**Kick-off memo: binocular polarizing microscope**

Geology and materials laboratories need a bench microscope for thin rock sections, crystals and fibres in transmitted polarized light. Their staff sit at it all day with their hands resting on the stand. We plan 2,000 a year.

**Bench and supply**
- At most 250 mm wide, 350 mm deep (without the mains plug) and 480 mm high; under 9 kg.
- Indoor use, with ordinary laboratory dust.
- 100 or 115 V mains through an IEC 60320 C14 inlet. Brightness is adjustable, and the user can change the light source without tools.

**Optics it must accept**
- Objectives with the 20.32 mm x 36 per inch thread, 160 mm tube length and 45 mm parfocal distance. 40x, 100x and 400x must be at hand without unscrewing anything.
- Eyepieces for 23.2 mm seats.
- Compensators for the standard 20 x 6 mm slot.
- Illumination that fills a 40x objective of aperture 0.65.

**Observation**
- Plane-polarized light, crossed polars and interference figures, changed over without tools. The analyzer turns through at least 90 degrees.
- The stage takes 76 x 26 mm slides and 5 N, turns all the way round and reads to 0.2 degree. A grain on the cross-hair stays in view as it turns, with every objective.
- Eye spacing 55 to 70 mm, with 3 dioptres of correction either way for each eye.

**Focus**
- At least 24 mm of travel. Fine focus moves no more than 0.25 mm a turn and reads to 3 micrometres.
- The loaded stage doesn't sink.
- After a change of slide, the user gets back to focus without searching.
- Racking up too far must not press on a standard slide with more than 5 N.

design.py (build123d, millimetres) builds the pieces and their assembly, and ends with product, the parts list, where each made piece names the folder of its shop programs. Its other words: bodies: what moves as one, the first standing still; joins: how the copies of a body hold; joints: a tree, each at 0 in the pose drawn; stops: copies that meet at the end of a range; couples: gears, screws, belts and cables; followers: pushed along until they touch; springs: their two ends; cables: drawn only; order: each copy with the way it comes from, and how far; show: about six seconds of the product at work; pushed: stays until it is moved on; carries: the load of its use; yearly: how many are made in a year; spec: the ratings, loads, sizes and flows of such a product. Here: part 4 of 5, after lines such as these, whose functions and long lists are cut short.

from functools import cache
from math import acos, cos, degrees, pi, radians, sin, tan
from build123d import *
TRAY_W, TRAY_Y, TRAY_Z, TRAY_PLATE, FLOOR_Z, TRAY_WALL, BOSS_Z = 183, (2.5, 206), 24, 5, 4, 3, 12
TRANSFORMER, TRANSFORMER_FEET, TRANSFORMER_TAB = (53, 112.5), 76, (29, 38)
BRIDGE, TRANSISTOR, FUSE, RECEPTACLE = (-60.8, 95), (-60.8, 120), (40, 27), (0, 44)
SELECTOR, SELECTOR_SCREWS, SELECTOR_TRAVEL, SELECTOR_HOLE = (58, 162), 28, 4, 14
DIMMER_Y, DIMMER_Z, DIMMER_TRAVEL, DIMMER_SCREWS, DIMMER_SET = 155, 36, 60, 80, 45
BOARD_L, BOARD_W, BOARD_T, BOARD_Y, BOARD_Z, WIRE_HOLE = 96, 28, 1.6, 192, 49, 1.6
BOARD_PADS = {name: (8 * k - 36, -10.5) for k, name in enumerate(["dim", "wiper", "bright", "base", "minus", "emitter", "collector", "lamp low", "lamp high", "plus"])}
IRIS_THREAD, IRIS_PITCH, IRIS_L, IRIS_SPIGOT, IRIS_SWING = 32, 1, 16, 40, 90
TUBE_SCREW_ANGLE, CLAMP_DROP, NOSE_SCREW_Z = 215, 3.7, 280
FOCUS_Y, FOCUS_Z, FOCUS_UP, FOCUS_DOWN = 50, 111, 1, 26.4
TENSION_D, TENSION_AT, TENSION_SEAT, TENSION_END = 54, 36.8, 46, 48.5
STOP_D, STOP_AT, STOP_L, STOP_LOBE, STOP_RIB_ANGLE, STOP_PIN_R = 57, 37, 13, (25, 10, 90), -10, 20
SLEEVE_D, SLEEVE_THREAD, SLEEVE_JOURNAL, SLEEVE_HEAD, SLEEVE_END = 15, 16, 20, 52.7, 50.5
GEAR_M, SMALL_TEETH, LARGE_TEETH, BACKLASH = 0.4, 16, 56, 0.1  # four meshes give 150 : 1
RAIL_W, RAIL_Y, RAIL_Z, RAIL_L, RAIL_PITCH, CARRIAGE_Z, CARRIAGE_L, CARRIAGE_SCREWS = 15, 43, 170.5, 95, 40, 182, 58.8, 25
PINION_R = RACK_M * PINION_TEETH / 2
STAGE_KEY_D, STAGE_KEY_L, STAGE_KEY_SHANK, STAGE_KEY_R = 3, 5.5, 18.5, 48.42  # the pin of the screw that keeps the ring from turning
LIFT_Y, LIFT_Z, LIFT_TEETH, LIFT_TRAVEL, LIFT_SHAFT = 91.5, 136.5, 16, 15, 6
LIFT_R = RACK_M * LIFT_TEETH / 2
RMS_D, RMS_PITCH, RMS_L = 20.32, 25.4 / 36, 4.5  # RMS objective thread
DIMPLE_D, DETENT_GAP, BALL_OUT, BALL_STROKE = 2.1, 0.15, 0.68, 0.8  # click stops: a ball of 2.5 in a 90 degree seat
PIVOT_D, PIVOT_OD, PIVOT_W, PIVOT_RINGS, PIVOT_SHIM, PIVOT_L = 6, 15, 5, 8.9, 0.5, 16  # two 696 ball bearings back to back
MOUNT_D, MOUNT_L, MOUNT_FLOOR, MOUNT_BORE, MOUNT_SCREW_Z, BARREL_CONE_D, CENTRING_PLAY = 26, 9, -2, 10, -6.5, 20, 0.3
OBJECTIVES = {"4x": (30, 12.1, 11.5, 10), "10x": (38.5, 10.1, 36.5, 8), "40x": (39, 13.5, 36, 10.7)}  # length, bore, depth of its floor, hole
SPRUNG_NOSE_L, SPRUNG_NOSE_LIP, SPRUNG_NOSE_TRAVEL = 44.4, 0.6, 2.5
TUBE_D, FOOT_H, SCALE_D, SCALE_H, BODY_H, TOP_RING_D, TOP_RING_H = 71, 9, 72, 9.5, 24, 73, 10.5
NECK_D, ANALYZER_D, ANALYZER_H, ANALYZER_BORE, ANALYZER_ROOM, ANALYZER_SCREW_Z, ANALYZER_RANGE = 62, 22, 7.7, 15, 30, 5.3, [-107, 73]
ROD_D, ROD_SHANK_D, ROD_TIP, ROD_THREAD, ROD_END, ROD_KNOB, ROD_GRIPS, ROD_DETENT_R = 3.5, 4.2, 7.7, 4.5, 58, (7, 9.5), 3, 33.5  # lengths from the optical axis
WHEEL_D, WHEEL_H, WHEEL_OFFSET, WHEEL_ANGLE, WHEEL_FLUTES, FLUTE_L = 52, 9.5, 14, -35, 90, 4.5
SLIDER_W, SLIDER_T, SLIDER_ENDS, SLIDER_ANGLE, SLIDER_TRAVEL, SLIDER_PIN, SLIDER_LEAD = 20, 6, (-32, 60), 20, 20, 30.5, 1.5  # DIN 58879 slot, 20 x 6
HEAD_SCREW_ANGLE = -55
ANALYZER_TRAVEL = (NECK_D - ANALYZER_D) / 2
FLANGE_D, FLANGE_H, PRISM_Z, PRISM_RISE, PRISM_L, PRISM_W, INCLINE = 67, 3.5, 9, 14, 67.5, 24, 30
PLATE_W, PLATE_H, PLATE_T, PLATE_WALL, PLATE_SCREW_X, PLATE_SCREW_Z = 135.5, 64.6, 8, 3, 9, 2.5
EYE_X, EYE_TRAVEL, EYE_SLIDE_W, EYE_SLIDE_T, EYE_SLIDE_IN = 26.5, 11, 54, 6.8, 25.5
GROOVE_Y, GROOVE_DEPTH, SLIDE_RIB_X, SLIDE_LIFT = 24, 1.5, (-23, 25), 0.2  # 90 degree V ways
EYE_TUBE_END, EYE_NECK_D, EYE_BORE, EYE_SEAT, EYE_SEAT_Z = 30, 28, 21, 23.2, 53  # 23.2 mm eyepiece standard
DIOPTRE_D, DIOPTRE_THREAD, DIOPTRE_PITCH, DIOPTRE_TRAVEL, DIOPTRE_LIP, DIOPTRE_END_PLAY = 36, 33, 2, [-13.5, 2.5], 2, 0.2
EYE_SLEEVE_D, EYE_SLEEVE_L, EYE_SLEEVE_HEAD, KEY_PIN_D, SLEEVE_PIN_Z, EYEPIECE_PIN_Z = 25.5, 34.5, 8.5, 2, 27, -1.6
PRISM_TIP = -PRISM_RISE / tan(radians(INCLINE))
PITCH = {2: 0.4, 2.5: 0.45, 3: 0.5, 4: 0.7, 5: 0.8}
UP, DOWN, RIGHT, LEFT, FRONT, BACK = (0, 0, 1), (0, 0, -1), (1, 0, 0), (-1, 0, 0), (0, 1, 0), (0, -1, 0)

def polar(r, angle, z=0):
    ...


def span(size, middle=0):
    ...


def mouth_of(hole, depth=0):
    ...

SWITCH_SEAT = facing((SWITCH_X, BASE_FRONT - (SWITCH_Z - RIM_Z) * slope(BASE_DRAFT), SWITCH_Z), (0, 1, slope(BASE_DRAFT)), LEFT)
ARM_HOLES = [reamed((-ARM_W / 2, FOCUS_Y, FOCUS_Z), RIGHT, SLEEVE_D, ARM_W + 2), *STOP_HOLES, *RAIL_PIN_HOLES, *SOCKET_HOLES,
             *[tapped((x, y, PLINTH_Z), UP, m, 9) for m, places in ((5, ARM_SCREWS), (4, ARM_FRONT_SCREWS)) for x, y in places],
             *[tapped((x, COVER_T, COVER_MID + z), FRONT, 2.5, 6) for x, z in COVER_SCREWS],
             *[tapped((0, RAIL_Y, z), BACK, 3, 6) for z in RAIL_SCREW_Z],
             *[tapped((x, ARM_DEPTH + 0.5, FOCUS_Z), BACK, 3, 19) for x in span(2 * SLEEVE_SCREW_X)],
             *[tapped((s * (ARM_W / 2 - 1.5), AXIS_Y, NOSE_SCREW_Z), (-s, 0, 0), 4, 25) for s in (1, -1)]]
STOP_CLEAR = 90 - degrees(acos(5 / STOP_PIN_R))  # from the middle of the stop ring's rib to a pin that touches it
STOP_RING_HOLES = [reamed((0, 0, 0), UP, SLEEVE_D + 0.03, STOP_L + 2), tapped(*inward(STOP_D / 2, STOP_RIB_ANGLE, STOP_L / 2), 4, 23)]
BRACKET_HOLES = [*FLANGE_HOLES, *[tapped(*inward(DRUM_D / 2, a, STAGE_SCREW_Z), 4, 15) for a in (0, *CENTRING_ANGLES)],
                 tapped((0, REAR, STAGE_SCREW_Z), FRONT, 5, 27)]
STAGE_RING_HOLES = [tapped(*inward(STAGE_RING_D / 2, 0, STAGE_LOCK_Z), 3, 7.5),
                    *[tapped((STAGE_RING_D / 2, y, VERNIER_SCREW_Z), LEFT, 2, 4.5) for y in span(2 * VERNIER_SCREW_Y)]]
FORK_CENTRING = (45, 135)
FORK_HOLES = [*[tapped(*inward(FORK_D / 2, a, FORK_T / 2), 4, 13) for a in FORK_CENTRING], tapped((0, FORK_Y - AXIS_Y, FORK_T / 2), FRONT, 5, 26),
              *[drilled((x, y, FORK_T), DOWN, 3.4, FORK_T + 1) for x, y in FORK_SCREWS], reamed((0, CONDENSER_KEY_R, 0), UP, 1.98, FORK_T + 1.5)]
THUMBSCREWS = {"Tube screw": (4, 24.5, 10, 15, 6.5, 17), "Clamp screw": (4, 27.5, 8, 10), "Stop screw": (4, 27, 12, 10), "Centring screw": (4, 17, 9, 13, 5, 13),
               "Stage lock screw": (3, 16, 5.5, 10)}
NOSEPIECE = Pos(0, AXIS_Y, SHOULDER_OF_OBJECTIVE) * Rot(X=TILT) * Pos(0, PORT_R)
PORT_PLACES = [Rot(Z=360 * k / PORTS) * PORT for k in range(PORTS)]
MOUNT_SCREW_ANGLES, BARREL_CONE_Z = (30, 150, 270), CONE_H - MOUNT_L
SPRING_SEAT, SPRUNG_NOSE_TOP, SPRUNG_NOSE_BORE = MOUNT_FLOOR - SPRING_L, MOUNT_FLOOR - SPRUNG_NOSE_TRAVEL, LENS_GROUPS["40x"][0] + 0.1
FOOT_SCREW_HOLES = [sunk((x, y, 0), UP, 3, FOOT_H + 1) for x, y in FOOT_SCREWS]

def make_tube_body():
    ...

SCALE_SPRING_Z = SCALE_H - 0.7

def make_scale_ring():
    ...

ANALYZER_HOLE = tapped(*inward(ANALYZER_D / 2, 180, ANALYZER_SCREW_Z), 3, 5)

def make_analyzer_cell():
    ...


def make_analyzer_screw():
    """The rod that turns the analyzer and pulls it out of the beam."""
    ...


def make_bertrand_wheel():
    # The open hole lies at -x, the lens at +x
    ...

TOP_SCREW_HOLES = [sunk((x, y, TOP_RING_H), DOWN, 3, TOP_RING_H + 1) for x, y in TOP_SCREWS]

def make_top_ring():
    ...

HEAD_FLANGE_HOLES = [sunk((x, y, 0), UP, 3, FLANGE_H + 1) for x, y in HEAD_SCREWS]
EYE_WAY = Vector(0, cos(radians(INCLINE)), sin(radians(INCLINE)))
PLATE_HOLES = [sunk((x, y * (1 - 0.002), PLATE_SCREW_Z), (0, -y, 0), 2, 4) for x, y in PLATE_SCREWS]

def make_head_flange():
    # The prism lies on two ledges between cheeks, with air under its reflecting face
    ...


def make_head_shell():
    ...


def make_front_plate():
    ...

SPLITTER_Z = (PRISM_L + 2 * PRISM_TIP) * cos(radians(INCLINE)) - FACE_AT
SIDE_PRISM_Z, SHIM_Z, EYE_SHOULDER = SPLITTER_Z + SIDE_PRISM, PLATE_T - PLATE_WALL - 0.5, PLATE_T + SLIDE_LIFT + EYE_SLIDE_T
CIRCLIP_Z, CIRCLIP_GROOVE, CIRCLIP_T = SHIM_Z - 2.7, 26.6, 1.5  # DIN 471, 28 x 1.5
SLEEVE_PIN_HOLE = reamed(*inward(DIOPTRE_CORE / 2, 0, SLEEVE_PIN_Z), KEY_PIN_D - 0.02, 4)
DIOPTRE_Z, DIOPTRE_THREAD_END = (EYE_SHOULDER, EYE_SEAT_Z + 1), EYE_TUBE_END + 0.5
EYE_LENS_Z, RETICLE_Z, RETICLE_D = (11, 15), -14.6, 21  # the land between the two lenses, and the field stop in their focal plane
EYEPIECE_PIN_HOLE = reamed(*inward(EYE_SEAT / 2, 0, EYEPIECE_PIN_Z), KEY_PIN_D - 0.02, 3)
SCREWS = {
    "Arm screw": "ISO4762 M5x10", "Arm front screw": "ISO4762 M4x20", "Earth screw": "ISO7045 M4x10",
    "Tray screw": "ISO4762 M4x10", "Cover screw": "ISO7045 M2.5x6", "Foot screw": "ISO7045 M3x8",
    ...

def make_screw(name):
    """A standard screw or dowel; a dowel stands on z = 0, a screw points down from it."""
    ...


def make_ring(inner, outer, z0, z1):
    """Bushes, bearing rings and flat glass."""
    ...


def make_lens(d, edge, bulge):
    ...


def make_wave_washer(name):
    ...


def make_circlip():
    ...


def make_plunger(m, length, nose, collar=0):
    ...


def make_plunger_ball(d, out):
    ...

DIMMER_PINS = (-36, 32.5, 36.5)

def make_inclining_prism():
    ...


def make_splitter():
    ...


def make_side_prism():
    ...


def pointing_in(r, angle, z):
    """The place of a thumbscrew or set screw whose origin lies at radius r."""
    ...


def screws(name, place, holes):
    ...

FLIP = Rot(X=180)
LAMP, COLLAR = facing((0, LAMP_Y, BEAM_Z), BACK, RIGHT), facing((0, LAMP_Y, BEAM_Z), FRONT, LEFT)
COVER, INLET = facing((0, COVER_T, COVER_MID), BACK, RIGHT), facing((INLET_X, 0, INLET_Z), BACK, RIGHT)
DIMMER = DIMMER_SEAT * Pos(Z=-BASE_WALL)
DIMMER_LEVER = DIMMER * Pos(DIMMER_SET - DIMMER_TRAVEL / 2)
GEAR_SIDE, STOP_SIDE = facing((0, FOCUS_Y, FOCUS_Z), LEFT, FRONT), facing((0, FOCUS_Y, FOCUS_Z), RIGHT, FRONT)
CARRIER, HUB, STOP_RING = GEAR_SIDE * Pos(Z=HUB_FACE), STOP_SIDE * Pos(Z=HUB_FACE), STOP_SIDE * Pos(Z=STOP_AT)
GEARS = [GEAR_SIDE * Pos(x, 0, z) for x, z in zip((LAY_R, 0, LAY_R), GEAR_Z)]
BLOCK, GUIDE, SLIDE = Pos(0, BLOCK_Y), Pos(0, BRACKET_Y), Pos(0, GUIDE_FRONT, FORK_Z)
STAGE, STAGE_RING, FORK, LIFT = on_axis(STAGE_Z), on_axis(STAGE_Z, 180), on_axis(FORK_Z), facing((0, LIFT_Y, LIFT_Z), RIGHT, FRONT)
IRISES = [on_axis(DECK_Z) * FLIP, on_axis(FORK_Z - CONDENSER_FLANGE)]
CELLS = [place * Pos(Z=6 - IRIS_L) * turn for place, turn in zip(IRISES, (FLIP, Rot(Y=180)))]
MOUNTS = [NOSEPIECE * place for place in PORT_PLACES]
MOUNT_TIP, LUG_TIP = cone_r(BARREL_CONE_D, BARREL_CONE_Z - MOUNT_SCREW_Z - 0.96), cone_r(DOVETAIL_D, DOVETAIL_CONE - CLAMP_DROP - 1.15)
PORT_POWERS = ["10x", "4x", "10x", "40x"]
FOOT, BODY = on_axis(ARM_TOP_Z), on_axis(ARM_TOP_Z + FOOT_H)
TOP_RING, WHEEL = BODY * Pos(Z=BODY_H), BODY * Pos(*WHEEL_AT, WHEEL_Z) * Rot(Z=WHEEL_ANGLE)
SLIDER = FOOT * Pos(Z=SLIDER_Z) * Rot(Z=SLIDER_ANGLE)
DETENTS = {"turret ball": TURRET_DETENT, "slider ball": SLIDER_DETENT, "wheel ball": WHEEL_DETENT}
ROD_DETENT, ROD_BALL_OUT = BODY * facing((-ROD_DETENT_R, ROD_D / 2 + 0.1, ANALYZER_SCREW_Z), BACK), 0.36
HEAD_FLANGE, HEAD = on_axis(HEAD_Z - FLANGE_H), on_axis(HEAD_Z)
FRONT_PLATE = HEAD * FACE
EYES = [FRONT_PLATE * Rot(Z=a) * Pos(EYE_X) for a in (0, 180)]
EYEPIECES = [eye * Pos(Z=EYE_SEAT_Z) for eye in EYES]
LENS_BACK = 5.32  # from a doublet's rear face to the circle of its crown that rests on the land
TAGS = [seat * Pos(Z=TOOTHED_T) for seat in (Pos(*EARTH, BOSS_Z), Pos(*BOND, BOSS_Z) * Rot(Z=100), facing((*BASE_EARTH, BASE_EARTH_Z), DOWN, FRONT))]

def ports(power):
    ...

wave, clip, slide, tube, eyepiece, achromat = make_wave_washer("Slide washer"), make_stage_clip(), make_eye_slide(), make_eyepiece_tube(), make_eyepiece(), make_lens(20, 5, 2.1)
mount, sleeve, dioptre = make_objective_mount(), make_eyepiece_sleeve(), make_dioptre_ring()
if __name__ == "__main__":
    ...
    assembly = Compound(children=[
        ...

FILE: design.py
        SLIDER * Pos(Z=SLIDER_T - 3) * make_ring(0, 15, 0, 2),  # Wave plate-1
        ROD_DETENT * make_plunger(3, 7, 1.5),  # Small detent-1
        ROD_DETENT * make_plunger_ball(1.5, ROD_BALL_OUT),  # Small ball-1
        BODY * make_tube_body(),  # Tube body-1

        *screws("Tube body screw", FOOT, FOOT_SCREW_HOLES) + screws("Tube body screw", TOP_RING, TOP_SCREW_HOLES),  # Tube body screw
        BODY * make_scale_ring(),  # Scale ring-1
        BODY * Pos(Z=SCALE_SPRING_Z) * make_wave_washer("Scale washer"),  # Scale washer-1
        BODY * make_analyzer_cell(),  # Analyzer cell-1
        BODY * make_ring(0, 18, 0.5, 2.5),  # Analyzer-1
        BODY * pointing_in(ROD_TIP, 180, ANALYZER_SCREW_Z) * make_analyzer_screw(),  # Analyzer screw-1
        WHEEL * make_bertrand_wheel(),  # Bertrand wheel-1
        WHEEL * Pos(WHEEL_OFFSET, 0, WHEEL_H - 5) * make_lens(12, 1.5, 0.4),  # Bertrand lens-1
        WHEEL * Pos(Z=WHEEL_H + 0.4 - 14) * make_screw("Wheel pin"),  # Wheel pin-1
        TOP_RING * make_top_ring(),  # Top ring-1
        HEAD_FLANGE * pointing_in(LUG_TIP + 12, HEAD_SCREW_ANGLE, -CLAMP_DROP) * make_screw("Head set screw"),  # Head set screw-1
        HEAD_FLANGE * make_head_flange(),  # Head flange-1
        HEAD_FLANGE * FLIP * make_lens(20, 3, 0.8),  # Tube lens-1
        *screws("Flange screw", HEAD_FLANGE, HEAD_FLANGE_HOLES),  # Flange screw
        HEAD * make_head_shell(),  # Head shell-1
        HEAD * Pos(0, PRISM_TIP, PRISM_Z) * make_inclining_prism(),  # Inclining prism-1
        FRONT_PLATE * Pos(Z=SPLITTER_Z) * make_splitter(),  # Beam splitter-1
        FRONT_PLATE * make_front_plate(),  # Front plate-1
        *screws("Plate screw", FRONT_PLATE, PLATE_HOLES),  # Plate screw
        *[eye * Pos(Z=PLATE_T + SLIDE_LIFT) * slide for eye in EYES],  # Eye slide
        *[eye * tube for eye in EYES],  # Eyepiece tube
        *[eye * make_ring(EYE_NECK_D + 0.1, 40, SHIM_Z, SHIM_Z + 0.5) for eye in EYES],  # Shim
        *[eye * Pos(Z=CIRCLIP_Z + CIRCLIP_T) * wave for eye in EYES],  # Slide washer
        *[eye * Pos(Z=CIRCLIP_Z) * make_circlip() for eye in EYES],  # Circlip
        *[eye * Pos(Z=SIDE_PRISM_Z) * make_side_prism() for eye in EYES],  # Side prism
        *[eye * dioptre for eye in EYES],  # Dioptre ring
        *[eye * sleeve for eye in EYES],  # Eyepiece sleeve
        *[eye * mouth_of(SLEEVE_PIN_HOLE, 3.4) * make_screw("Key pin") for eye in EYES],  # Key pin
        *[place * mouth_of(EYEPIECE_PIN_HOLE, 1.4) * make_screw("Key pin") for place in EYEPIECES],  # Key pin
        *[place * eyepiece for place in EYEPIECES],  # Eyepiece
        *[place * Pos(Z=EYE_LENS_Z[0] - LENS_BACK) * achromat for place in EYEPIECES],  # Field lens
        *[place * Pos(Z=EYE_LENS_Z[1] + LENS_BACK) * FLIP * achromat for place in EYEPIECES],  # Eye lens
        EYEPIECES[0] * make_ring(0, RETICLE_D, RETICLE_Z - 1.5, RETICLE_Z),  # Reticle-1
    ])


# ---------------------------------------------------------------- product

def made(material, finish, *names, **more):
    return {name: {"folder": name.lower().replace(" ", "_"), "material": material, "finish": finish, **more} for name in names}


def bought(what, material, finish, grams, *names, **more):
    return {name: {"bought": what, "material": material, "finish": finish, "grams": grams, **more} for name in names}


def thread(male, d, pitch, start, end):
    return {"male": male, "d": d, "pitch": pitch, "from": start, "to": end}


def copies(name, *numbers):
    return [f"{name}-{n}" for n in numbers]


def one(*names):
    return [f"{name}-1" for name in names]


def way(place, axis=UP):
    return tuple(round(v, 6) for v in (place * Pos(*axis)).position - place.position)


def joint(name, kind, on, place, axis=UP, **more):
    return {"name": name, "type": kind, "on": on, "moves": name, "at": tuple(place.position), "axis": way(place, axis), **more}


def put(names, direction=None, travel=30, **more):
    return {"put": [names] if isinstance(names, str) else names, **({"from": direction, "travel": travel} if direction else {}), **more}


def group(name, steps, direction=None, travel=30, **more):
    return [{"group": name, "steps": steps}, put("@" + name, direction, travel, **more)]


def wire(colour, *points):
    """A lead through points, which it passes in the direction from the one before to the one after."""
    path = [Vector(p) for p in points]
    ways = [(path[min(k + 1, len(path) - 1)] - path[max(k - 1, 0)]).normalized() for k in range(len(path))]
    return {"d": 1.8, "finish": colour + " plastic", "through": [["frame", tuple(p), tuple(w)] for p, w in zip(path, ways)]}


def pad(name):
    """The two last points of a lead that rises to a pad of the board."""
    x, y = BOARD_PADS[name]
    return [(x, BOARD_Y + y, BOARD_Z - 8), (x, BOARD_Y + y, BOARD_Z)]


def tab(place, *at):
    return tuple((place * Pos(*at)).position)


def winding(x, side):
    """A tab of the transformer: the primary's at side 1, the secondary's at -1."""
    return tab(T1, x, side * TRANSFORMER_TAB[0], TRANSFORMER_TAB[1])


def objective_steps(k):
    """Builds the objective of the turret's port k, and screws it in."""
    port, power = MOUNTS[k], PORT_POWERS[k]
    n = PORT_POWERS[:k + 1].count(power)
    inside = [put(f"Lens group {power}-{n}", way(port), 50)]
    if power == "40x":
        inside = [put("Objective nose-1", way(port), 50), *inside, put("Nose spring-1", way(port), 30)]
    grubs = [put(f"Mount screw-{3 * k + j}", way(port, polar(1, a)), 6) for j, a in enumerate(MOUNT_SCREW_ANGLES, 1)]
    return group(f"objective {k + 1}", [put(f"Objective {power}-{n}"), *inside, put(f"Objective mount-{k + 1}", way(port), 10), *grubs],
                 path=[way(port, (0, 0, -6)), (-120 if port.position.X < -1 else 120, 60, 0)])


CREAM, BLACK, ANODISED, CAST, BAR = "#d8d5bb paint", "#1c1c1e plastic", "#1a1a1c anodised", "aluminium A380", "aluminium 6061-T6"
RATIO = SMALL_TEETH / LARGE_TEETH
FEED = radians(PINION_R)
COARSE_RANGE = [-FOCUS_DOWN / FEED, FOCUS_UP / FEED]
DIOPTRE_FEED = -DIOPTRE_PITCH / 360
T1, S1, B1, Q1, F1, J1 = (Pos(*at, z) for at, z in ((TRANSFORMER, BOSS_Z), (SELECTOR, BOSS_Z), (BRIDGE, TRAY_Z), (TRANSISTOR, TRAY_Z), (FUSE, BOSS_Z), (RECEPTACLE, BOSS_Z)))
FRONT_WAY, NOSE_UP = tuple(EYE_WAY), way(NOSEPIECE)
REAR_WAY, NOSE_DOWN = tuple(-EYE_WAY), way(NOSEPIECE, DOWN)
THREADS = {
    **{name: [thread(True, m, PITCH[m], (0, 0, 0), (0, 0, length))] for name, (m, length, *_) in THUMBSCREWS.items()},
    **{name: [thread(False, h["tap"], PITCH[h["tap"]], h["at"], tuple(mouth_of(h, h["tap_depth"]).position)) for h in holes if "tap" in h] for name, holes in {
        "Arm": ARM_HOLES, "Stop ring": STOP_RING_HOLES, "Stage bracket": BRACKET_HOLES, "Condenser fork": FORK_HOLES, "Stage ring": STAGE_RING_HOLES,
        "Analyzer cell": [ANALYZER_HOLE]}.items()},
    "Stage screw": [thread(True, 4, PITCH[4], (0, 0, STAGE_KEY_L), (0, 0, STAGE_KEY_SHANK))],
    "Analyzer screw": [thread(True, 3, PITCH[3], (0, 0, 0), (0, 0, ROD_THREAD))],
    "Objective mount": [thread(True, RMS_D, RMS_PITCH, (0, 0, 0), (0, 0, RMS_L))],
    "Turret": [thread(False, RMS_D, RMS_PITCH, tab(port, 0, 0, 0), tab(port, 0, 0, 5)) for port in PORT_PLACES],
    "Eyepiece sleeve": [thread(True, DIOPTRE_THREAD, DIOPTRE_PITCH, (0, 0, EYE_SEAT_Z - EYE_SLEEVE_HEAD), (0, 0, EYE_SEAT_Z))],
    "Dioptre ring": [thread(False, DIOPTRE_THREAD, DIOPTRE_PITCH, (0, 0, DIOPTRE_Z[1]), (0, 0, DIOPTRE_THREAD_END))],
    "Focus sleeve": [thread(True, SLEEVE_THREAD, 1, (0, 0, TENSION_AT), (0, 0, TENSION_SEAT - 2.5))],
    "Tension ring": [thread(False, SLEEVE_THREAD, 1, (0, 0, 0), (0, 0, TENSION_SEAT - TENSION_AT - 2))],
}

product = {
    "name": "Binocular polarizing microscope",
    "yearly": 2000,
    "pieces": {
        **made(CAST, CREAM, "Base", "Arm", "Head shell"),
        **made(CAST, "#55565a paint", "Tray"),
        **made(CAST, "#1a1a1c paint", "Stage bracket", "Stop ring", "Front plate"),
        **made("zinc", "#1a1a1c paint", "Eye slide"),
        **made("aluminium 5052-H32", CREAM, "Rear cover"),
        **made("aluminium 5052-H32", ANODISED, "Rating plate"),
        **made(BAR, CREAM, "Lamp collar"),
        **made(BAR, ANODISED, "Filter cell", "Tension ring", "Gear carrier", "Coarse hub", "Focus block", "Stage ring", "Stage vernier", "Condenser guide", "Condenser slide",
               "Condenser fork", "Condenser knob", "Condenser", "Tube foot", "Tube body", "Analyzer cell", "Top ring", "Compensator slider", "Head flange", "Eyepiece tube",
               "Dioptre ring", "Eyepiece"),
        **made(BAR, "#3c3a3c anodised", "Stage"),
        **made(BAR, "aluminium", "Scale ring", "Bertrand wheel", "Nose plate"),
        **made("ABS", "#4a4a4c plastic", "Hand rest"),
        **made("ABS", BLACK, "Coarse knob", "Fine knob", "Fine dial", "Knob cap", "Dimmer knob"),
        **made("PPS-GF40", BLACK, "Lamp house", "Lamp cover"),
        **made("acetal (POM)", "white plastic", "Friction washer"),
        **made("brass C360", "brass", "Focus sleeve", "Output wheel", "Step wheel", "Fine pinion", "Rack", "Nose tube", "Eyepiece sleeve"),
        **made("brass C360", "chrome", "Turret", "Objective 4x", "Objective 10x", "Objective 40x", "Objective mount", "Objective nose"),
        **made("free-cutting steel 11SMnPb30", "chrome", *THUMBSCREWS, "Stage screw", "Analyzer screw"),
        **made("free-cutting steel 11SMnPb30", "bright steel", "Step pinion"),
        **made("stainless steel 303", "stainless steel", "Pinion shaft", "Fine shaft", "Condenser pinion"),
        **made("brass C260", "brass", "Link tube", "Link bar"),
        **made("stainless steel 304", "stainless steel", "Nose spring"),
        **made("nickel silver", "nickel silver", "Vernier strip"),
        **made("galvanised steel DX51D", "zinc steel", "Mirror bracket"),
        **made("stainless spring steel 301", "stainless steel", "Stage clip", flexible=True),
        **made("FR4", "green plastic", "Circuit board"),
        **{name: {"bought": size} for name, size in SCREWS.items()},
        **{name: {"bought": SCREWS[name], "finish": "zinc steel"} for name in ("Inlet screw", "Cover screw", "Plate screw")},
        "Knob nut": {"bought": "ISO10511 M3"},
        **bought("wave spring washer 20 x 28 x 0.3, for 20 mm shaft, 40 N", "spring steel", "bright steel", 0.7, "Tension washer", flexible=True),
        **bought("wave spring washer 28 x 36 x 0.3, for 28 mm shaft, 25 N", "spring steel", "bright steel", 0.9, "Slide washer", flexible=True),
        **bought("wave spring washer 62 x 70 x 0.4, 20 N", "spring steel", "bright steel", 2.5, "Scale washer", flexible=True),
        **bought("wave spring washer 8 x 14 x 0.15, for 8 mm shaft, 25 N", "spring steel", "bright steel", 0.12, "Lift washer", flexible=True),
        **bought("curved spring washer 3.4 x 6.2 x 0.1, free height 1.2, 4 N", "spring steel", "bright steel", 0.02, "Fine washer", flexible=True),
        **bought("disc spring 12.5 x 6.2 x 0.35, free height 0.8, 150 N", "spring steel", "blackened steel", 0.25, "Disc spring"),
        **bought("split lock washer 4.1 x 7.6 x 0.9, for M4", "zinc steel", "zinc steel", 0.19, "Lock washer"),
        **bought("toothed lock washer DIN 6798 A, 4.3 x 8 x 0.5", "spring steel", "zinc steel", 0.12, "Toothed washer"),  # bites through the paint; drawn pressed flat
        **bought("shim ring DIN 988, 28 x 40 x 0.5", "steel", "bright steel", 2.5, "Shim"),
        **bought("shim ring DIN 988, 9 x 15 x 0.5", "steel", "bright steel", 0.43, "Pivot shim"),
        **bought("large or penny washer ISO7093 M6, 18 x 1.6, zinc steel", "mild steel", "zinc steel", 2.8, "Pivot washer"),
        **bought("shaft circlip DIN 471 28 x 1.5, groove 26.6 x 1.6", "spring steel", "blackened steel", 2.7, "Circlip"),
        **bought("knurled thumb screw M3 x 10, low, head 12 x 2.5", "stainless steel 303", "stainless steel", 2.6, "Polarizer screw", threads=[thread(True, 3, 0.5, (0, 0, 0), (0, 0, -10))]),
        **bought("deep groove ball bearing 696-ZZ, 6 x 15 x 5", "bearing steel", "ground steel", 2.6, "Pivot outer ring"),
        **bought("deep groove ball bearing 696-ZZ, 6 x 15 x 5", "bearing steel", "ground steel", 1.3, "Pivot inner ring"),
        **bought("sintered bronze bush 8 x 12 x 12", "sintered bronze", "brass", 5, "Bush"),

        **bought("socket shoulder screw, 6 x 16 shoulder, M5 thread, with thread lock", "steel", "blackened steel", 7.3, "Pivot screw", threads=[thread(True, 5, 0.8, (0, 0, -PIVOT_L), (0, 0, -PIVOT_L - 9.5))]),
        **bought("deep groove ball bearing 61810, 50 x 65 x 7", "bearing steel", "ground steel", 25, "Bearing outer ring", "Bearing inner ring"),
        **bought("profile rail and carriage miniature 15, long, 95 long, 6.37 kN", "bearing steel", "ground steel", 100, "Rail"),
        **bought("profile rail and carriage miniature 15, long, 95 long, 6.37 kN", "bearing steel", "ground steel", 92, "Carriage",
                 threads=[thread(False, 3, 0.5, (x, 16, z), (x, 12, z)) for x in span(CARRIAGE_SCREWS) for z in span(CARRIAGE_SCREWS)]),
        **bought("spring plunger M5 x 18, pin, slot, steel, 5 to 18 N, with thread lock", "mild steel", "blackened steel", 1.7, "Spring plunger", threads=[thread(True, 5, 0.8, (0, 0, -18), (0, 0, 0))]),
        **bought("spring plunger M5 x 18, pin, slot, steel, 5 to 18 N, with thread lock", "hardened steel", "hardened steel", 0.17, "Plunger pin"),
        **bought("ball plunger M4 x 9, slot, steel, 4 to 9 N, with thread lock", "mild steel", "blackened steel", 0.7, "Turret detent", threads=[thread(True, 4, 0.7, (0, 0, -9), (0, 0, 0))]),
        **bought("ball plunger M4 x 9, slot, steel, 4 to 9 N, with thread lock", "hardened steel", "hardened steel", 0.06, "Turret ball"),
        **bought("ball plunger M3 x 7, slot, steel, 1.5 to 3 N, with thread lock", "mild steel", "blackened steel", 0.3, "Small detent", threads=[thread(True, 3, 0.5, (0, 0, -7), (0, 0, 0))]),
        **bought("ball plunger M3 x 7, slot, steel, 1.5 to 3 N, with thread lock", "hardened steel", "hardened steel", 0.014, "Small ball"),
        **bought("screw-on rubber bumper 12 x 4 for M3", "rubber", "black rubber", 0.4, "Foot"),
        **bought("flanged mains inlet IEC 60320 C14, 10 A 250 V", "pa6", "black plastic", 12, "Mains inlet"),
        **bought("snap-in mains rocker switch for a 20 mm hole, 6 A 250 V", "pa6", "black plastic", 3, "Power switch", "Switch rocker"),
        **bought("slide potentiometer 60 mm, mono, 500 ohm linear, 0.5 W", "zinc steel", "zinc steel", 8, "Dimmer",
                 threads=[thread(False, 3, 0.5, (x, 0, -1), (x, 0, 0)) for x in span(DIMMER_SCREWS)]),
        **bought("slide potentiometer 60 mm, mono, 500 ohm linear, 0.5 W", "pom", "black plastic", 0.5, "Dimmer lever"),
        **bought("voltage selector slide switch, changeover, 3 A 250 V", "pa6", "black plastic", 4, "Voltage selector", "Selector lever"),
        **bought("safety transformer EI 66/23, 100/115 V to 9 V, 35 VA, with thermal fuse", "steel", "zinc steel", 750, "Transformer"),
        **bought("enclosed fuse holder with fuse 5 x 20, T 0.8 A 250 V", "pa6", "black plastic", 5, "Fuse holder"),
        **bought("bridge rectifier 100 V 15 A", "epoxy", "black plastic", 18, "Bridge rectifier"),
        **bought("NPN power transistor 100 V 15 A, insulated TO-3PF", "epoxy", "black plastic", 6, "Power transistor"),
        **bought("insulated ring terminal for M4 and 0.5 to 1.5 mm2, ring 8 x 0.75", "copper, tinned", "tin", 0.64, "Earth tag"),
        **bought("G4 ceramic lamp socket with two plug pins", "ceramic", "white plastic", 7, "Lamp socket"),
        **bought("two-pole ceramic receptacle with floating spring contacts, 6 A", "ceramic", "white plastic", 7, "Lamp receptacle"),
        **bought("halogen bulb G4, 6 V 20 W", "glass", "clear", 1.5, "Bulb"),
        **bought("iris diaphragm 2 to 25 mm, ring-operated, M32 x 1", "aluminium", "blackened steel", 30, "Iris",
                 threads=[thread(True, IRIS_THREAD, IRIS_PITCH, (0, 0, 0), (0, 0, 4.5))]),
        **bought("iris diaphragm 2 to 25 mm, ring-operated, M32 x 1", "aluminium", "blackened steel", 14, "Iris ring"),
        **bought("front surface mirror 28 x 36 x 2", "glass", "chrome", 5, "Mirror"),
        # Doublets and the objectives' lens groups are each drawn as one piece of glass
        **{name: {"bought": what, "material": "glass", "finish": "clear"} for name, what in {
            "Collector lens": "singlet lens 20 mm, plano-convex, f 25 mm, glass", "Window lens": "singlet lens 25 mm, plano-convex, f 100 mm, glass",
            "Condenser lens": "singlet lens 30 mm, plano-convex, f 45 mm, glass",
            "Bertrand lens": "singlet lens 12 mm, plano-convex, f 80 mm, glass", "Field lens": "achromatic doublet 20 mm, f 50 mm, coated 400-700 nm",
            "Eye lens": "achromatic doublet 20 mm, f 50 mm, coated 400-700 nm", "Polarizer": "polarizing filter in glass, 25 x 2", "Analyzer": "polarizing filter in glass, 18 x 2",
            "Wave plate": "quartz wave plate 530 nm, 15 x 2", "Inclining prism": "60 degree deviating prism 67.5 x 24", "Beam splitter": "cross beam splitter cube (X-cube) 22 mm, neutral half mirrors to left and right",
            "Nose lens": "negative achromatic doublet 18 mm, f -125 mm", "Tube lens": "achromatic doublet 20 mm, f 125 mm", "Diffuser": "ground glass 38 x 2",
            "Reticle": "cross-hair reticle 21 x 1.5", "Side prism": "right-angle prism 22 mm",
            **{f"Lens group {power}": f"cemented strain-free lens group {power}, 160 mm tube" for power in OBJECTIVES}}.items()},
    },
    "bodies": {
        "frame": [],
        "coarse": one("Gear carrier", "Gear pin", "Link bar", "Link tube", "Coarse hub", "Stop pin", "Set screw") + copies("Link screw", 1, 2) + copies("Coarse knob", 1, 2)
                  + copies("Knob screw", *range(1, 7)),
        "fine": one("Fine shaft", "Fine pinion", "Fine dial", "Fine knob", "Fine washer") + copies("Knob nut", 1, 2) + copies("Knob cap", 1, 2),
        **{f"gear {n}": [f"Step pinion-{n}", f"Step wheel-{n}"] for n in (1, 2, 3)},
        "pinion": one("Pinion shaft", "Output wheel"),
        "tension": one("Tension ring"),
        "pre-focus": one("Stop ring", "Stop screw"),
        "focus": one("Carriage", "Focus block", "Rack", "Condenser guide", "Stage bracket", "Stage ring", "Stage vernier", "Stage lock screw", "Stage screw", "Spring plunger",
                     "Plunger pin", "Bearing outer ring") + ["Stop pin-2"] + [f"{name}-{n}" for name in ("Carriage screw", "Guide screw") for n in (1, 2, 3, 4)]
                 + [f"{name}-{n}" for name in ("Rack screw", "Bracket screw", "Centring screw", "Vernier screw") for n in (1, 2)],
        "stage": one("Stage", "Bearing inner ring") + copies("Stage clip", 1, 2) + copies("Clip screw", 1, 2),
        "condenser knob": one("Condenser pinion", "Condenser knob", "Lift washer") + ["Set screw-2"],
        "condenser": one("Condenser slide", "Condenser fork", "Condenser", "Condenser lens", "Condenser pin") + ["Condenser lens-2", "Rack-2", "Spring plunger-2", "Plunger pin-2", "Iris-2"]
                     + copies("Slide screw", 1, 2) + copies("Fork screw", 1, 2) + copies("Centring screw", 3, 4),
        "field iris": ["Iris ring-1"], "aperture iris": ["Iris ring-2"],
        "polarizer": ["Filter cell-2", "Polarizer-1", "Polarizer screw-1"],
        "turret": one("Turret", "Pivot shim", "Objective 4x", "Lens group 4x", "Objective 40x", "Nose spring") + copies("Objective mount", 1, 2, 3, 4) + copies("Mount screw", *range(1, 13))
                  + [f"{name}-{n}" for name in ("Pivot outer ring", "Objective 10x", "Lens group 10x") for n in (1, 2)],
        "objective nose": one("Objective nose", "Lens group 40x"),
        **{name: copies("Turret ball", n) for n, name in enumerate(DETENTS, 1)},
        "compensator": one("Compensator slider", "Slider pin", "Wave plate"),
        "analyzer": one("Scale ring", "Small detent"), "analyzer slide": one("Analyzer cell", "Analyzer", "Analyzer screw"), "rod ball": one("Small ball"),
        "bertrand": one("Bertrand wheel", "Bertrand lens"),
        "head": one("Head flange", "Tube lens", "Head shell", "Inclining prism", "Beam splitter", "Front plate") + copies("Flange screw", 1, 2, 3, 4) + copies("Plate screw", 1, 2, 3, 4),
        **{f"eye {n}": [f"{name}-{n}" for name in ("Eye slide", "Eyepiece tube", "Shim", "Slide washer", "Circlip", "Side prism", "Key pin")] for n in (1, 2)},
        **{f"dioptre {n}": copies("Dioptre ring", n) for n in (1, 2)},
        **{f"sleeve {n}": copies("Eyepiece sleeve", n) for n in (1, 2)},
        **{f"eyepiece {n}": [f"{name}-{n}" for name in ("Eyepiece", "Field lens", "Eye lens")] + copies("Key pin", n + 2) + one("Reticle") * (n == 1) for n in (1, 2)},
        "lamp house": one("Lamp house", "Lamp cover", "Lamp socket", "Bulb") + copies("Guide pin", 1, 2) + copies("Socket screw", 1, 2),
        "switch": one("Switch rocker"), "dimmer": one("Dimmer lever", "Dimmer knob"), "selector": one("Selector lever"),
    },
    "joins": [
        *[[a, b, "glue"] for a, b in [
            ("Hand rest-1", "Base-1"), ("Hand rest-2", "Base-1"), one("Rating plate", "Tray"), one("Lamp cover", "Lamp house"), one("Collector lens", "Lamp collar"),
            one("Mirror", "Mirror bracket"), one("Window lens", "Filter cell"), ("Polarizer-1", "Filter cell-2"), one("Condenser lens", "Condenser"),
            one("Lens group 4x", "Objective 4x"), one("Lens group 40x", "Objective nose"), one("Wave plate", "Compensator slider"),
            one("Knob cap", "Fine dial"), ("Knob cap-2", "Fine knob-1"), one("Analyzer", "Analyzer cell"), one("Analyzer screw", "Analyzer cell"),
            ("Guide pin-1", "Lamp house-1"), ("Guide pin-2", "Lamp house-1"), one("Dimmer knob", "Dimmer lever"), one("Diffuser", "Base"), ("Condenser lens-2", "Condenser-1"),
            one("Nose lens", "Nose tube"), one("Tube lens", "Head flange"), one("Reticle", "Eyepiece"), one("Bertrand lens", "Bertrand wheel"), one("Inclining prism", "Head flange"), one("Beam splitter", "Inclining prism"),
            *[(f"{a}-{n}", f"{b}-{n}") for a, b in (("Eyepiece tube", "Eye slide"), ("Side prism", "Eyepiece tube"), ("Field lens", "Eyepiece"), ("Eye lens", "Eyepiece"),
                                                  ("Lens group 10x", "Objective 10x")) for n in (1, 2)]]],
        *[[a, b, "press"] for a, b in [
            one("Bulb", "Lamp socket"),  # its pins are gripped by spring contacts
            one("Bush", "Focus sleeve"),  # sold 0.03 oversize, drawn to its nominal size
            one("Output wheel", "Pinion shaft"), one("Gear pin", "Gear carrier"), one("Stop pin", "Coarse hub"), ("Stop pin-2", "Condenser guide-1"),
            ("Travel pin-1", "Arm-1"), ("Travel pin-2", "Arm-1"), one("Bearing outer ring", "Stage ring"),
            one("Bearing inner ring", "Stage"), one("Nose tube", "Nose plate"), one("Slider pin", "Compensator slider"), one("Wheel pin", "Tube body"), one("Condenser pin", "Condenser fork"),
            *[pair for n in (1, 2) for pair in ((f"Rail pin-{n}", "Arm-1"), (f"Pivot outer ring-{n}", "Turret-1"), (f"Key pin-{n}", f"Eyepiece tube-{n}"), (f"Key pin-{n + 2}", f"Eyepiece-{n}"))]]],
        *[[f"Step wheel-{n}", f"Step pinion-{n}", "solder"] for n in (1, 2, 3)], ["Fine pinion-1", "Fine shaft-1", "solder"], ["Link bar-1", "Link tube-1", "solder"],
        ["Power switch-1", "Base-1", "snap"], ["Circlip-1", "Eyepiece tube-1", "snap"], ["Circlip-2", "Eyepiece tube-2", "snap"],
    ],
    # Thumbscrews and set screws are drawn tight and have no joints of their own; nor have the nosepiece, the intermediate tube and the condenser,
    # which come off when theirs is eased, nor the 0.7 each way by which two screws and a spring plunger centre the stage and the condenser,
    # nor the 0.3 by which the objectives are centred: simplified. The lug screws and the keeper screw are set once, with thread lock
    # Sliding faces, the gears and the dioptre threads run in damping grease
    "joints": [
        joint("coarse", "hinge", "frame", STOP_SIDE, range=COARSE_RANGE, holds_by=one("Friction washer", "Gear carrier")),
        joint("fine", "hinge", "coarse", STOP_SIDE, range=[turn / RATIO ** 4 for turn in COARSE_RANGE], holds_by=one("Fine washer", "Coarse knob")),
        *[joint(f"gear {n + 1}", "hinge", "coarse", place, DOWN) for n, place in enumerate(GEARS)],
        joint("pinion", "hinge", "coarse", STOP_SIDE),
        joint("tension", "screw", "frame", GEAR_SIDE, pitch=1, range=[-225, 140]),
        joint("pre-focus", "hinge", "frame", STOP_RING, range=[-COARSE_RANGE[1], 360 - 2 * STOP_CLEAR - COARSE_RANGE[1]], holds_by=one("Stop screw", "Focus sleeve")),
        joint("focus", "slide", "frame", Pos(0, RAIL_Y + 7, CARRIAGE_Z), range=[-FOCUS_DOWN, FOCUS_UP]),
        joint("stage", "hinge", "focus", STAGE, holds_by=one("Stage lock screw", "Stage")),
        joint("condenser knob", "hinge", "focus", LIFT, range=[-LIFT_TRAVEL / radians(LIFT_R), 0], holds_by=one("Lift washer", "Condenser guide")),
        joint("condenser", "slide", "focus", SLIDE, range=[-LIFT_TRAVEL, 0]),
        joint("field iris", "hinge", "frame", IRISES[0], range=[0, IRIS_SWING]),
        joint("aperture iris", "hinge", "condenser", IRISES[1], range=[0, IRIS_SWING]),
        joint("polarizer", "hinge", "condenser", CELLS[1], holds_by=["Polarizer screw-1", "Iris-2"]),
        joint("turret", "hinge", "frame", NOSEPIECE, holds_by=one("Turret ball", "Turret")),
        joint("objective nose", "slide", "turret", ports("40x")[0], range=[0, SPRUNG_NOSE_TRAVEL]),
        *[joint(name, "slide", "frame", place, DOWN, range=[BALL_OUT - BALL_STROKE, BALL_OUT]) for name, place in DETENTS.items()],
        joint("compensator", "slide", "frame", SLIDER, RIGHT, range=[0, TUBE_D], holds_by=["Turret ball-2", "Compensator slider-1"], comes_out=True),
        joint("analyzer", "hinge", "frame", BODY, range=ANALYZER_RANGE, holds_by=one("Scale washer", "Scale ring")),
        joint("analyzer slide", "slide", "analyzer", BODY * Pos(Z=ANALYZER_SCREW_Z), LEFT, range=[0, ANALYZER_TRAVEL], holds_by=one("Small ball", "Analyzer screw")),
        joint("rod ball", "slide", "analyzer", ROD_DETENT, DOWN, range=[0, ROD_BALL_OUT]),
        joint("bertrand", "hinge", "frame", WHEEL, holds_by=["Turret ball-3", "Bertrand wheel-1"]),
        joint("head", "hinge", "frame", HEAD, holds_by=one("Head set screw", "Head flange")),
        # The two slides are set one by one; no link keeps them at equal distances from the middle
        *[joint(f"eye {n + 1}", "slide", "head", eye, RIGHT, range=[0, EYE_TRAVEL], holds_by=[f"Shim-{n + 1}", "Front plate-1"]) for n, eye in enumerate(EYES)],
        *[joint(f"dioptre {n + 1}", "hinge", f"eye {n + 1}", eye, range=sorted(moved / DIOPTRE_FEED for moved in DIOPTRE_TRAVEL)) for n, eye in enumerate(EYES)],
        *[joint(f"sleeve {n + 1}", "slide", f"eye {n + 1}", eye, range=DIOPTRE_TRAVEL) for n, eye in enumerate(EYES)],
        *[joint(f"eyepiece {n + 1}", "slide", f"sleeve {n + 1}", eye, range=[0, 30], loose=True) for n, eye in enumerate(EYES)],
        joint("lamp house", "slide", "frame", LAMP, range=[0, 45], comes_out=True),
        joint("switch", "hinge", "frame", SWITCH_SEAT, LEFT, range=[0, 20]),
        joint("dimmer", "slide", "frame", DIMMER_LEVER, RIGHT, range=[-DIMMER_SET, DIMMER_TRAVEL - DIMMER_SET]),
        joint("selector", "slide", "frame", S1, RIGHT, range=[0, SELECTOR_TRAVEL]),
    ],
    "couples": [
        {"follows": "gear 3", "drive": "fine", "ratio": -RATIO, "between": ["Step wheel-3", "Fine pinion-1"]},
        {"follows": "gear 2", "drive": "gear 3", "ratio": -RATIO, "between": ["Step wheel-2", "Step pinion-3"]},
        {"follows": "gear 1", "drive": "gear 2", "ratio": -RATIO, "between": ["Step wheel-1", "Step pinion-2"]},
        {"follows": "pinion", "drive": "gear 1", "ratio": -RATIO, "between": ["Output wheel-1", "Step pinion-1"]},
        {"follows": "condenser", "drive": "condenser knob", "ratio": radians(LIFT_R), "between": ["Rack-2", "Condenser pinion-1"]},
        *[{"follows": f"sleeve {n}", "drive": f"dioptre {n}", "ratio": DIOPTRE_FEED, "between": [f"Eyepiece sleeve-{n}", f"Dioptre ring-{n}"]} for n in (1, 2)],
    ],
    # Rack and pinion are in constant mesh, 29.8 a turn; the rack stands here because both the coarse and the fine joint turn its pinion
    "followers": [{"joint": "focus", "between": one("Rack", "Pinion shaft"), "pushed": True},
                  {"joint": "turret ball", "between": one("Turret ball", "Turret"), "toward": -1},
                  {"joint": "slider ball", "between": ["Turret ball-2", "Compensator slider-1"], "toward": -1},
                  {"joint": "wheel ball", "between": ["Turret ball-3", "Bertrand wheel-1"], "toward": -1},
                  {"joint": "rod ball", "between": one("Small ball", "Analyzer screw"), "toward": -1}],
    "springs": [{"copy": "Nose spring-1", "from": ["turret", tab(ports("40x")[0], 0, 0, MOUNT_FLOOR)], "to": ["objective nose", tab(ports("40x")[0], 0, 0, SPRING_SEAT)]}],
    "stops": [
        {"joint": "focus", "at": -FOCUS_DOWN, "between": one("Carriage", "Travel pin")}, {"joint": "focus", "at": FOCUS_UP, "between": ["Carriage-1", "Travel pin-2"]},
        *[{"joint": "coarse", "at": at, "between": one("Stop pin", "Stop ring")} for at in COARSE_RANGE],
        {"joint": "condenser", "at": -LIFT_TRAVEL, "between": ["Condenser fork-1", "Stop pin-2"]}, {"joint": "condenser", "at": 0, "between": one("Condenser fork", "Stage bracket")},
        {"joint": "objective nose", "at": 0, "between": one("Objective nose", "Objective 40x")},
        {"joint": "objective nose", "at": SPRUNG_NOSE_TRAVEL, "between": ["Objective nose-1", "Objective mount-4"]},
        {"joint": "compensator", "at": 0, "between": one("Slider pin", "Tube foot")},
        {"joint": "analyzer slide", "at": 0, "between": one("Analyzer screw", "Scale ring")}, {"joint": "analyzer slide", "at": ANALYZER_TRAVEL, "between": one("Analyzer cell", "Scale ring")},
        *[{"joint": f"sleeve {n}", "at": at, "between": [f"Eyepiece sleeve-{n}", f"Key pin-{n}"]} for n in (1, 2) for at in DIOPTRE_TRAVEL],
        *[{"joint": "analyzer", "at": at, "between": one("Analyzer screw", "Tube body")} for at in ANALYZER_RANGE],
        *[{"joint": f"eye {n}", "at": at, "between": [f"Eyepiece tube-{n}", "Front plate-1"]} for n in (1, 2) for at in (0, EYE_TRAVEL)],
    ],
    # Leads are drawn without their insulated push-on sleeves, and without the slack that lets the tray be lowered
    "cables": [
        wire("brown", tab(INLET, -7, -2, -24), (54, 31, 24), (42, 22, 33), tab(F1, -9, -11, 17)),
        wire("brown", tab(F1, -9, 11, 17), (36, 44, 36), (78, 52, 33), (88, 80, 32), (88, 160, 32), (78, 180, 35), tab(SWITCH_SEAT, 0, -3.5, -22)),
        wire("brown", tab(SWITCH_SEAT, 0, 3.5, -22), (74, 178, 42), (70, 166, 38), tab(S1, 0, 0, 16)),
        wire("red", tab(S1, -6, 0, 16), (52, 157, 42), winding(0, 1)),
        wire("orange", tab(S1, 6, 0, 16), (64, 156, 43), winding(10, 1)),
        wire("blue", tab(INLET, 7, -2, -24), (70, 34, 24), (50, 50, 30), (23, 66, 32), (22, 105, 32), (22.5, 142, 36), (36, 152, 48), winding(-10, 1)),
        wire("green", tab(INLET, 0, 2, -24), (68, 33, 20), (78, 41, 16), tab(TAGS[0], 17, 0, 1.65)),
        wire("green", tab(TAGS[1], 17, 0, 1.65), (37, 75, 22), (44, 72, 40), tab(TAGS[2], 17, 0, 1.65)),
        wire("yellow", winding(-10, -1), (34, 74, 46), (20, 72, 16), (-24, 74, 16), (-34, 78, 42), (-46, 84, 49), tab(B1, 9, -9, 21)),
        wire("yellow", winding(0, -1), (48, 77, 53), (30, 77, 49), (18, 78, 17), (-22, 80, 16), (-33, 90, 44), (-62, 96, 51), tab(B1, -9, 9, 21)),
        wire("red", tab(B1, 9, 9, 21), (-46, 112, 48), (-30, 140, 34), (-22, 190, 24), (26, 190, 26), *pad("plus")),
        wire("black", tab(B1, -9, -9, 21), (-78, 96, 48), (-74, 122, 40), (-40, 156, 36), (-18, 178, 33), *pad("minus")),
        wire("white", tab(J1, -8.5, 1, 7), (-6, 56, 15), (19, 90, 13), (20, 170, 20), *pad("lamp low")),
        wire("white", tab(J1, 8.5, 1, 7), (12, 56, 16), (23, 90, 13), (26, 170, 20), *pad("lamp high")),
        *[wire(colour, tab(Q1, x, 36, 2.85), (TRANSISTOR[0] + x + 6, 161 - x / 2, 29), (-36, 166 - x / 2, 29), (-20, 182 - x / 2, 28), *pad(name))
          for colour, x, name in (("grey", -5.45, "base"), ("violet", 0, "collector"), ("black", 5.45, "emitter"))],
        wire("red", tab(DIMMER, DIMMER_PINS[0], 0, -10.5), (-76, 126, 36), (-64, 158, 36), (-44, 174, 34), *pad("dim")),
        *[wire(colour, tab(DIMMER, x, 0, -10.5), (-70, DIMMER_Y + x + 2, 35), (-46, DIMMER_Y + x + 2, 34), *pad(name))
          for colour, x, name in zip(("white", "black"), DIMMER_PINS[1:], ("wiper", "bright"))],
    ],
    "order": [
        put("Base-1"), put(copies("Hand rest", 1, 2), UP), put("Arm-1", UP), put(copies("Arm screw", 1, 2) + copies("Arm front screw", 1, 2), DOWN, 50),
        *[put(name, DOWN, 35) for name in ("Diffuser-1", "Toothed washer-3", "Earth tag-3", "Lock washer-3", "Earth screw-3")],
        *group("collar", [put("Lamp collar-1"), put("Collector lens-1", FRONT, 10)], BACK, 50), put(copies("Collar screw", 1, 2), DOWN, 50),
        put(one("Iris", "Iris ring"), UP, 10), put("Filter cell-1", UP, 10), put("Set screw-3", way(CELLS[0], FRONT), 10), put("Window lens-1", UP, 10),
        put(one("Power switch", "Switch rocker"), way(SWITCH_SEAT)), put(one("Dimmer", "Dimmer lever"), path=[[17, 0, -0.3], [0, 0, -30]]),
        put(copies("Dimmer screw", 1, 2), way(DIMMER), 10), put("Dimmer knob-1", way(DIMMER), 15),
        put("Circuit board-1", DOWN), put(copies("Board screw", 1, 2, 3, 4), DOWN),
        put(copies("Rail pin", 1, 2), FRONT, 40), put(one("Rail", "Carriage"), FRONT, 40), put("Rail screw-1", FRONT, 40),
        put("Rail screw-2", FRONT, 40, aside={"Carriage-1": [0, 0, 23]}), put("Rail screw-3", FRONT, 40, aside={"Carriage-1": [0, 0, -10]}), put(copies("Travel pin", 1, 2), FRONT, 40),
        *group("spindle", [put("Focus sleeve-1"), put("Gear carrier-1", RIGHT, 115), put("Gear pin-1", LEFT, 10), put("Friction washer-1", RIGHT, 105), put("Tension washer-1", RIGHT, 105),
                           put("Tension ring-1", RIGHT, 105), put("Pinion shaft-1", RIGHT, 120), put("Bush-1", RIGHT), put("Output wheel-1", LEFT, 15),
                           *group("link", [put("Link bar-1"), put("Link tube-1", RIGHT, 5)], LEFT, 130), put(copies("Link screw", 1, 2), LEFT, 10)], LEFT, 110),

        put(copies("Sleeve set screw", 1, 2), FRONT),
        put("Stop ring-1", RIGHT, 35), put("Stop screw-1", polar(1, STOP_RIB_ANGLE)[2:] + polar(1, STOP_RIB_ANGLE)[:2], 25),
        *group("hub", [put("Coarse hub-1"), put("Stop pin-1", LEFT, 10)], RIGHT, 25), put("Set screw-1", UP, 25),
        *[step for n in (1, 2, 3) for step in group(f"gear {n}", [put(f"Step pinion-{n}"), put(f"Step wheel-{n}", LEFT, 5)], LEFT, 40)],
        *group("fine shaft", [put("Fine shaft-1"), put("Fine pinion-1", LEFT, 30)], LEFT, 170), put("Coarse knob-1", LEFT, 40), put("Coarse knob-2", RIGHT, 45),
        put(copies("Knob screw", 1, 2, 3), LEFT), put(copies("Knob screw", 4, 5, 6), RIGHT),
        *[put(name, LEFT, 25) for name in one("Fine washer", "Fine dial", "Knob nut", "Knob cap")], *[put(name, RIGHT, 25) for name in ("Fine knob-1", "Knob nut-2", "Knob cap-2")],
        *group("block", [put("Focus block-1"), put("Rack-1", BACK, 10), put(copies("Rack screw", 1, 2), FRONT)], FRONT, 40), put(copies("Carriage screw", 1, 2, 3, 4), FRONT),
        put("Rear cover-1", BACK, 10), put(copies("Cover screw", 1, 2, 3, 4), BACK, 10),
        *group("tray", [
            put("Tray-1"), put(copies("Foot", 1, 2, 3, 4), DOWN), put(copies("Foot screw", 1, 2, 3, 4), DOWN), put("Mains inlet-1", BACK), put(copies("Inlet screw", 1, 2), BACK),
            put("Rating plate-1", BACK), put(one("Transformer", "Fuse holder", "Lamp receptacle", "Bridge rectifier", "Power transistor", "Mirror bracket"), UP, 45),
            put(one("Voltage selector", "Selector lever"), UP, 45), put(copies("Chassis screw", *range(1, 9)) + one("Bridge screw", "Transistor screw"), UP, 45),
            *[put(copies(name, 1, 2), UP, 45) for name in ("Toothed washer", "Earth tag", "Lock washer", "Earth screw")], put("Mirror-1", (0, -1, 1), 10)], DOWN, 45),
        put(copies("Tray screw", 1, 2, 3, 4), DOWN, 50),
        *group("lamp", [put("Lamp house-1"), put(copies("Guide pin", 1, 2), FRONT, 15), put("Lamp socket-1", UP), put(copies("Socket screw", 1, 2), UP), put("Bulb-1", UP, 10),
                        put("Lamp cover-1", BACK, 10)], BACK, 45),
        *group("guide", [
            put("Condenser guide-1"), *group("slide", [put("Condenser slide-1"), put("Rack-2", BACK, 10), put(copies("Slide screw", 1, 2), FRONT)], UP, 60),
            put("Condenser pinion-1", LEFT, 65), put("Lift washer-1", RIGHT, 15), put("Condenser knob-1", RIGHT, 15), put("Set screw-2", FRONT, 15), put("Stop pin-2", FRONT, 15)], FRONT, 40),
        put(copies("Guide screw", 1, 2, 3, 4), FRONT, 45),
        *group("fork", [
            put("Condenser fork-1"), put("Condenser pin-1", DOWN, 10), put(["Spring plunger-2", "Plunger pin-2"], BACK),
            *group("condenser", [put("Condenser-1"), put("Condenser lens-1", UP, 15), put("Condenser lens-2", DOWN, 25), put(["Iris-2", "Iris ring-2"], DOWN, 10),
                                 put("Filter cell-2", DOWN, 10), put("Polarizer screw-1", FRONT, 10), put("Polarizer-1", DOWN, 10)], path=[[0, 1.2, 0], [0, 0, -50]]),
            *[put(f"Centring screw-{n}", polar(1, a), 20) for n, a in enumerate(FORK_CENTRING, 3)]], FRONT, 100),
        put(copies("Fork screw", 1, 2), UP, 20),
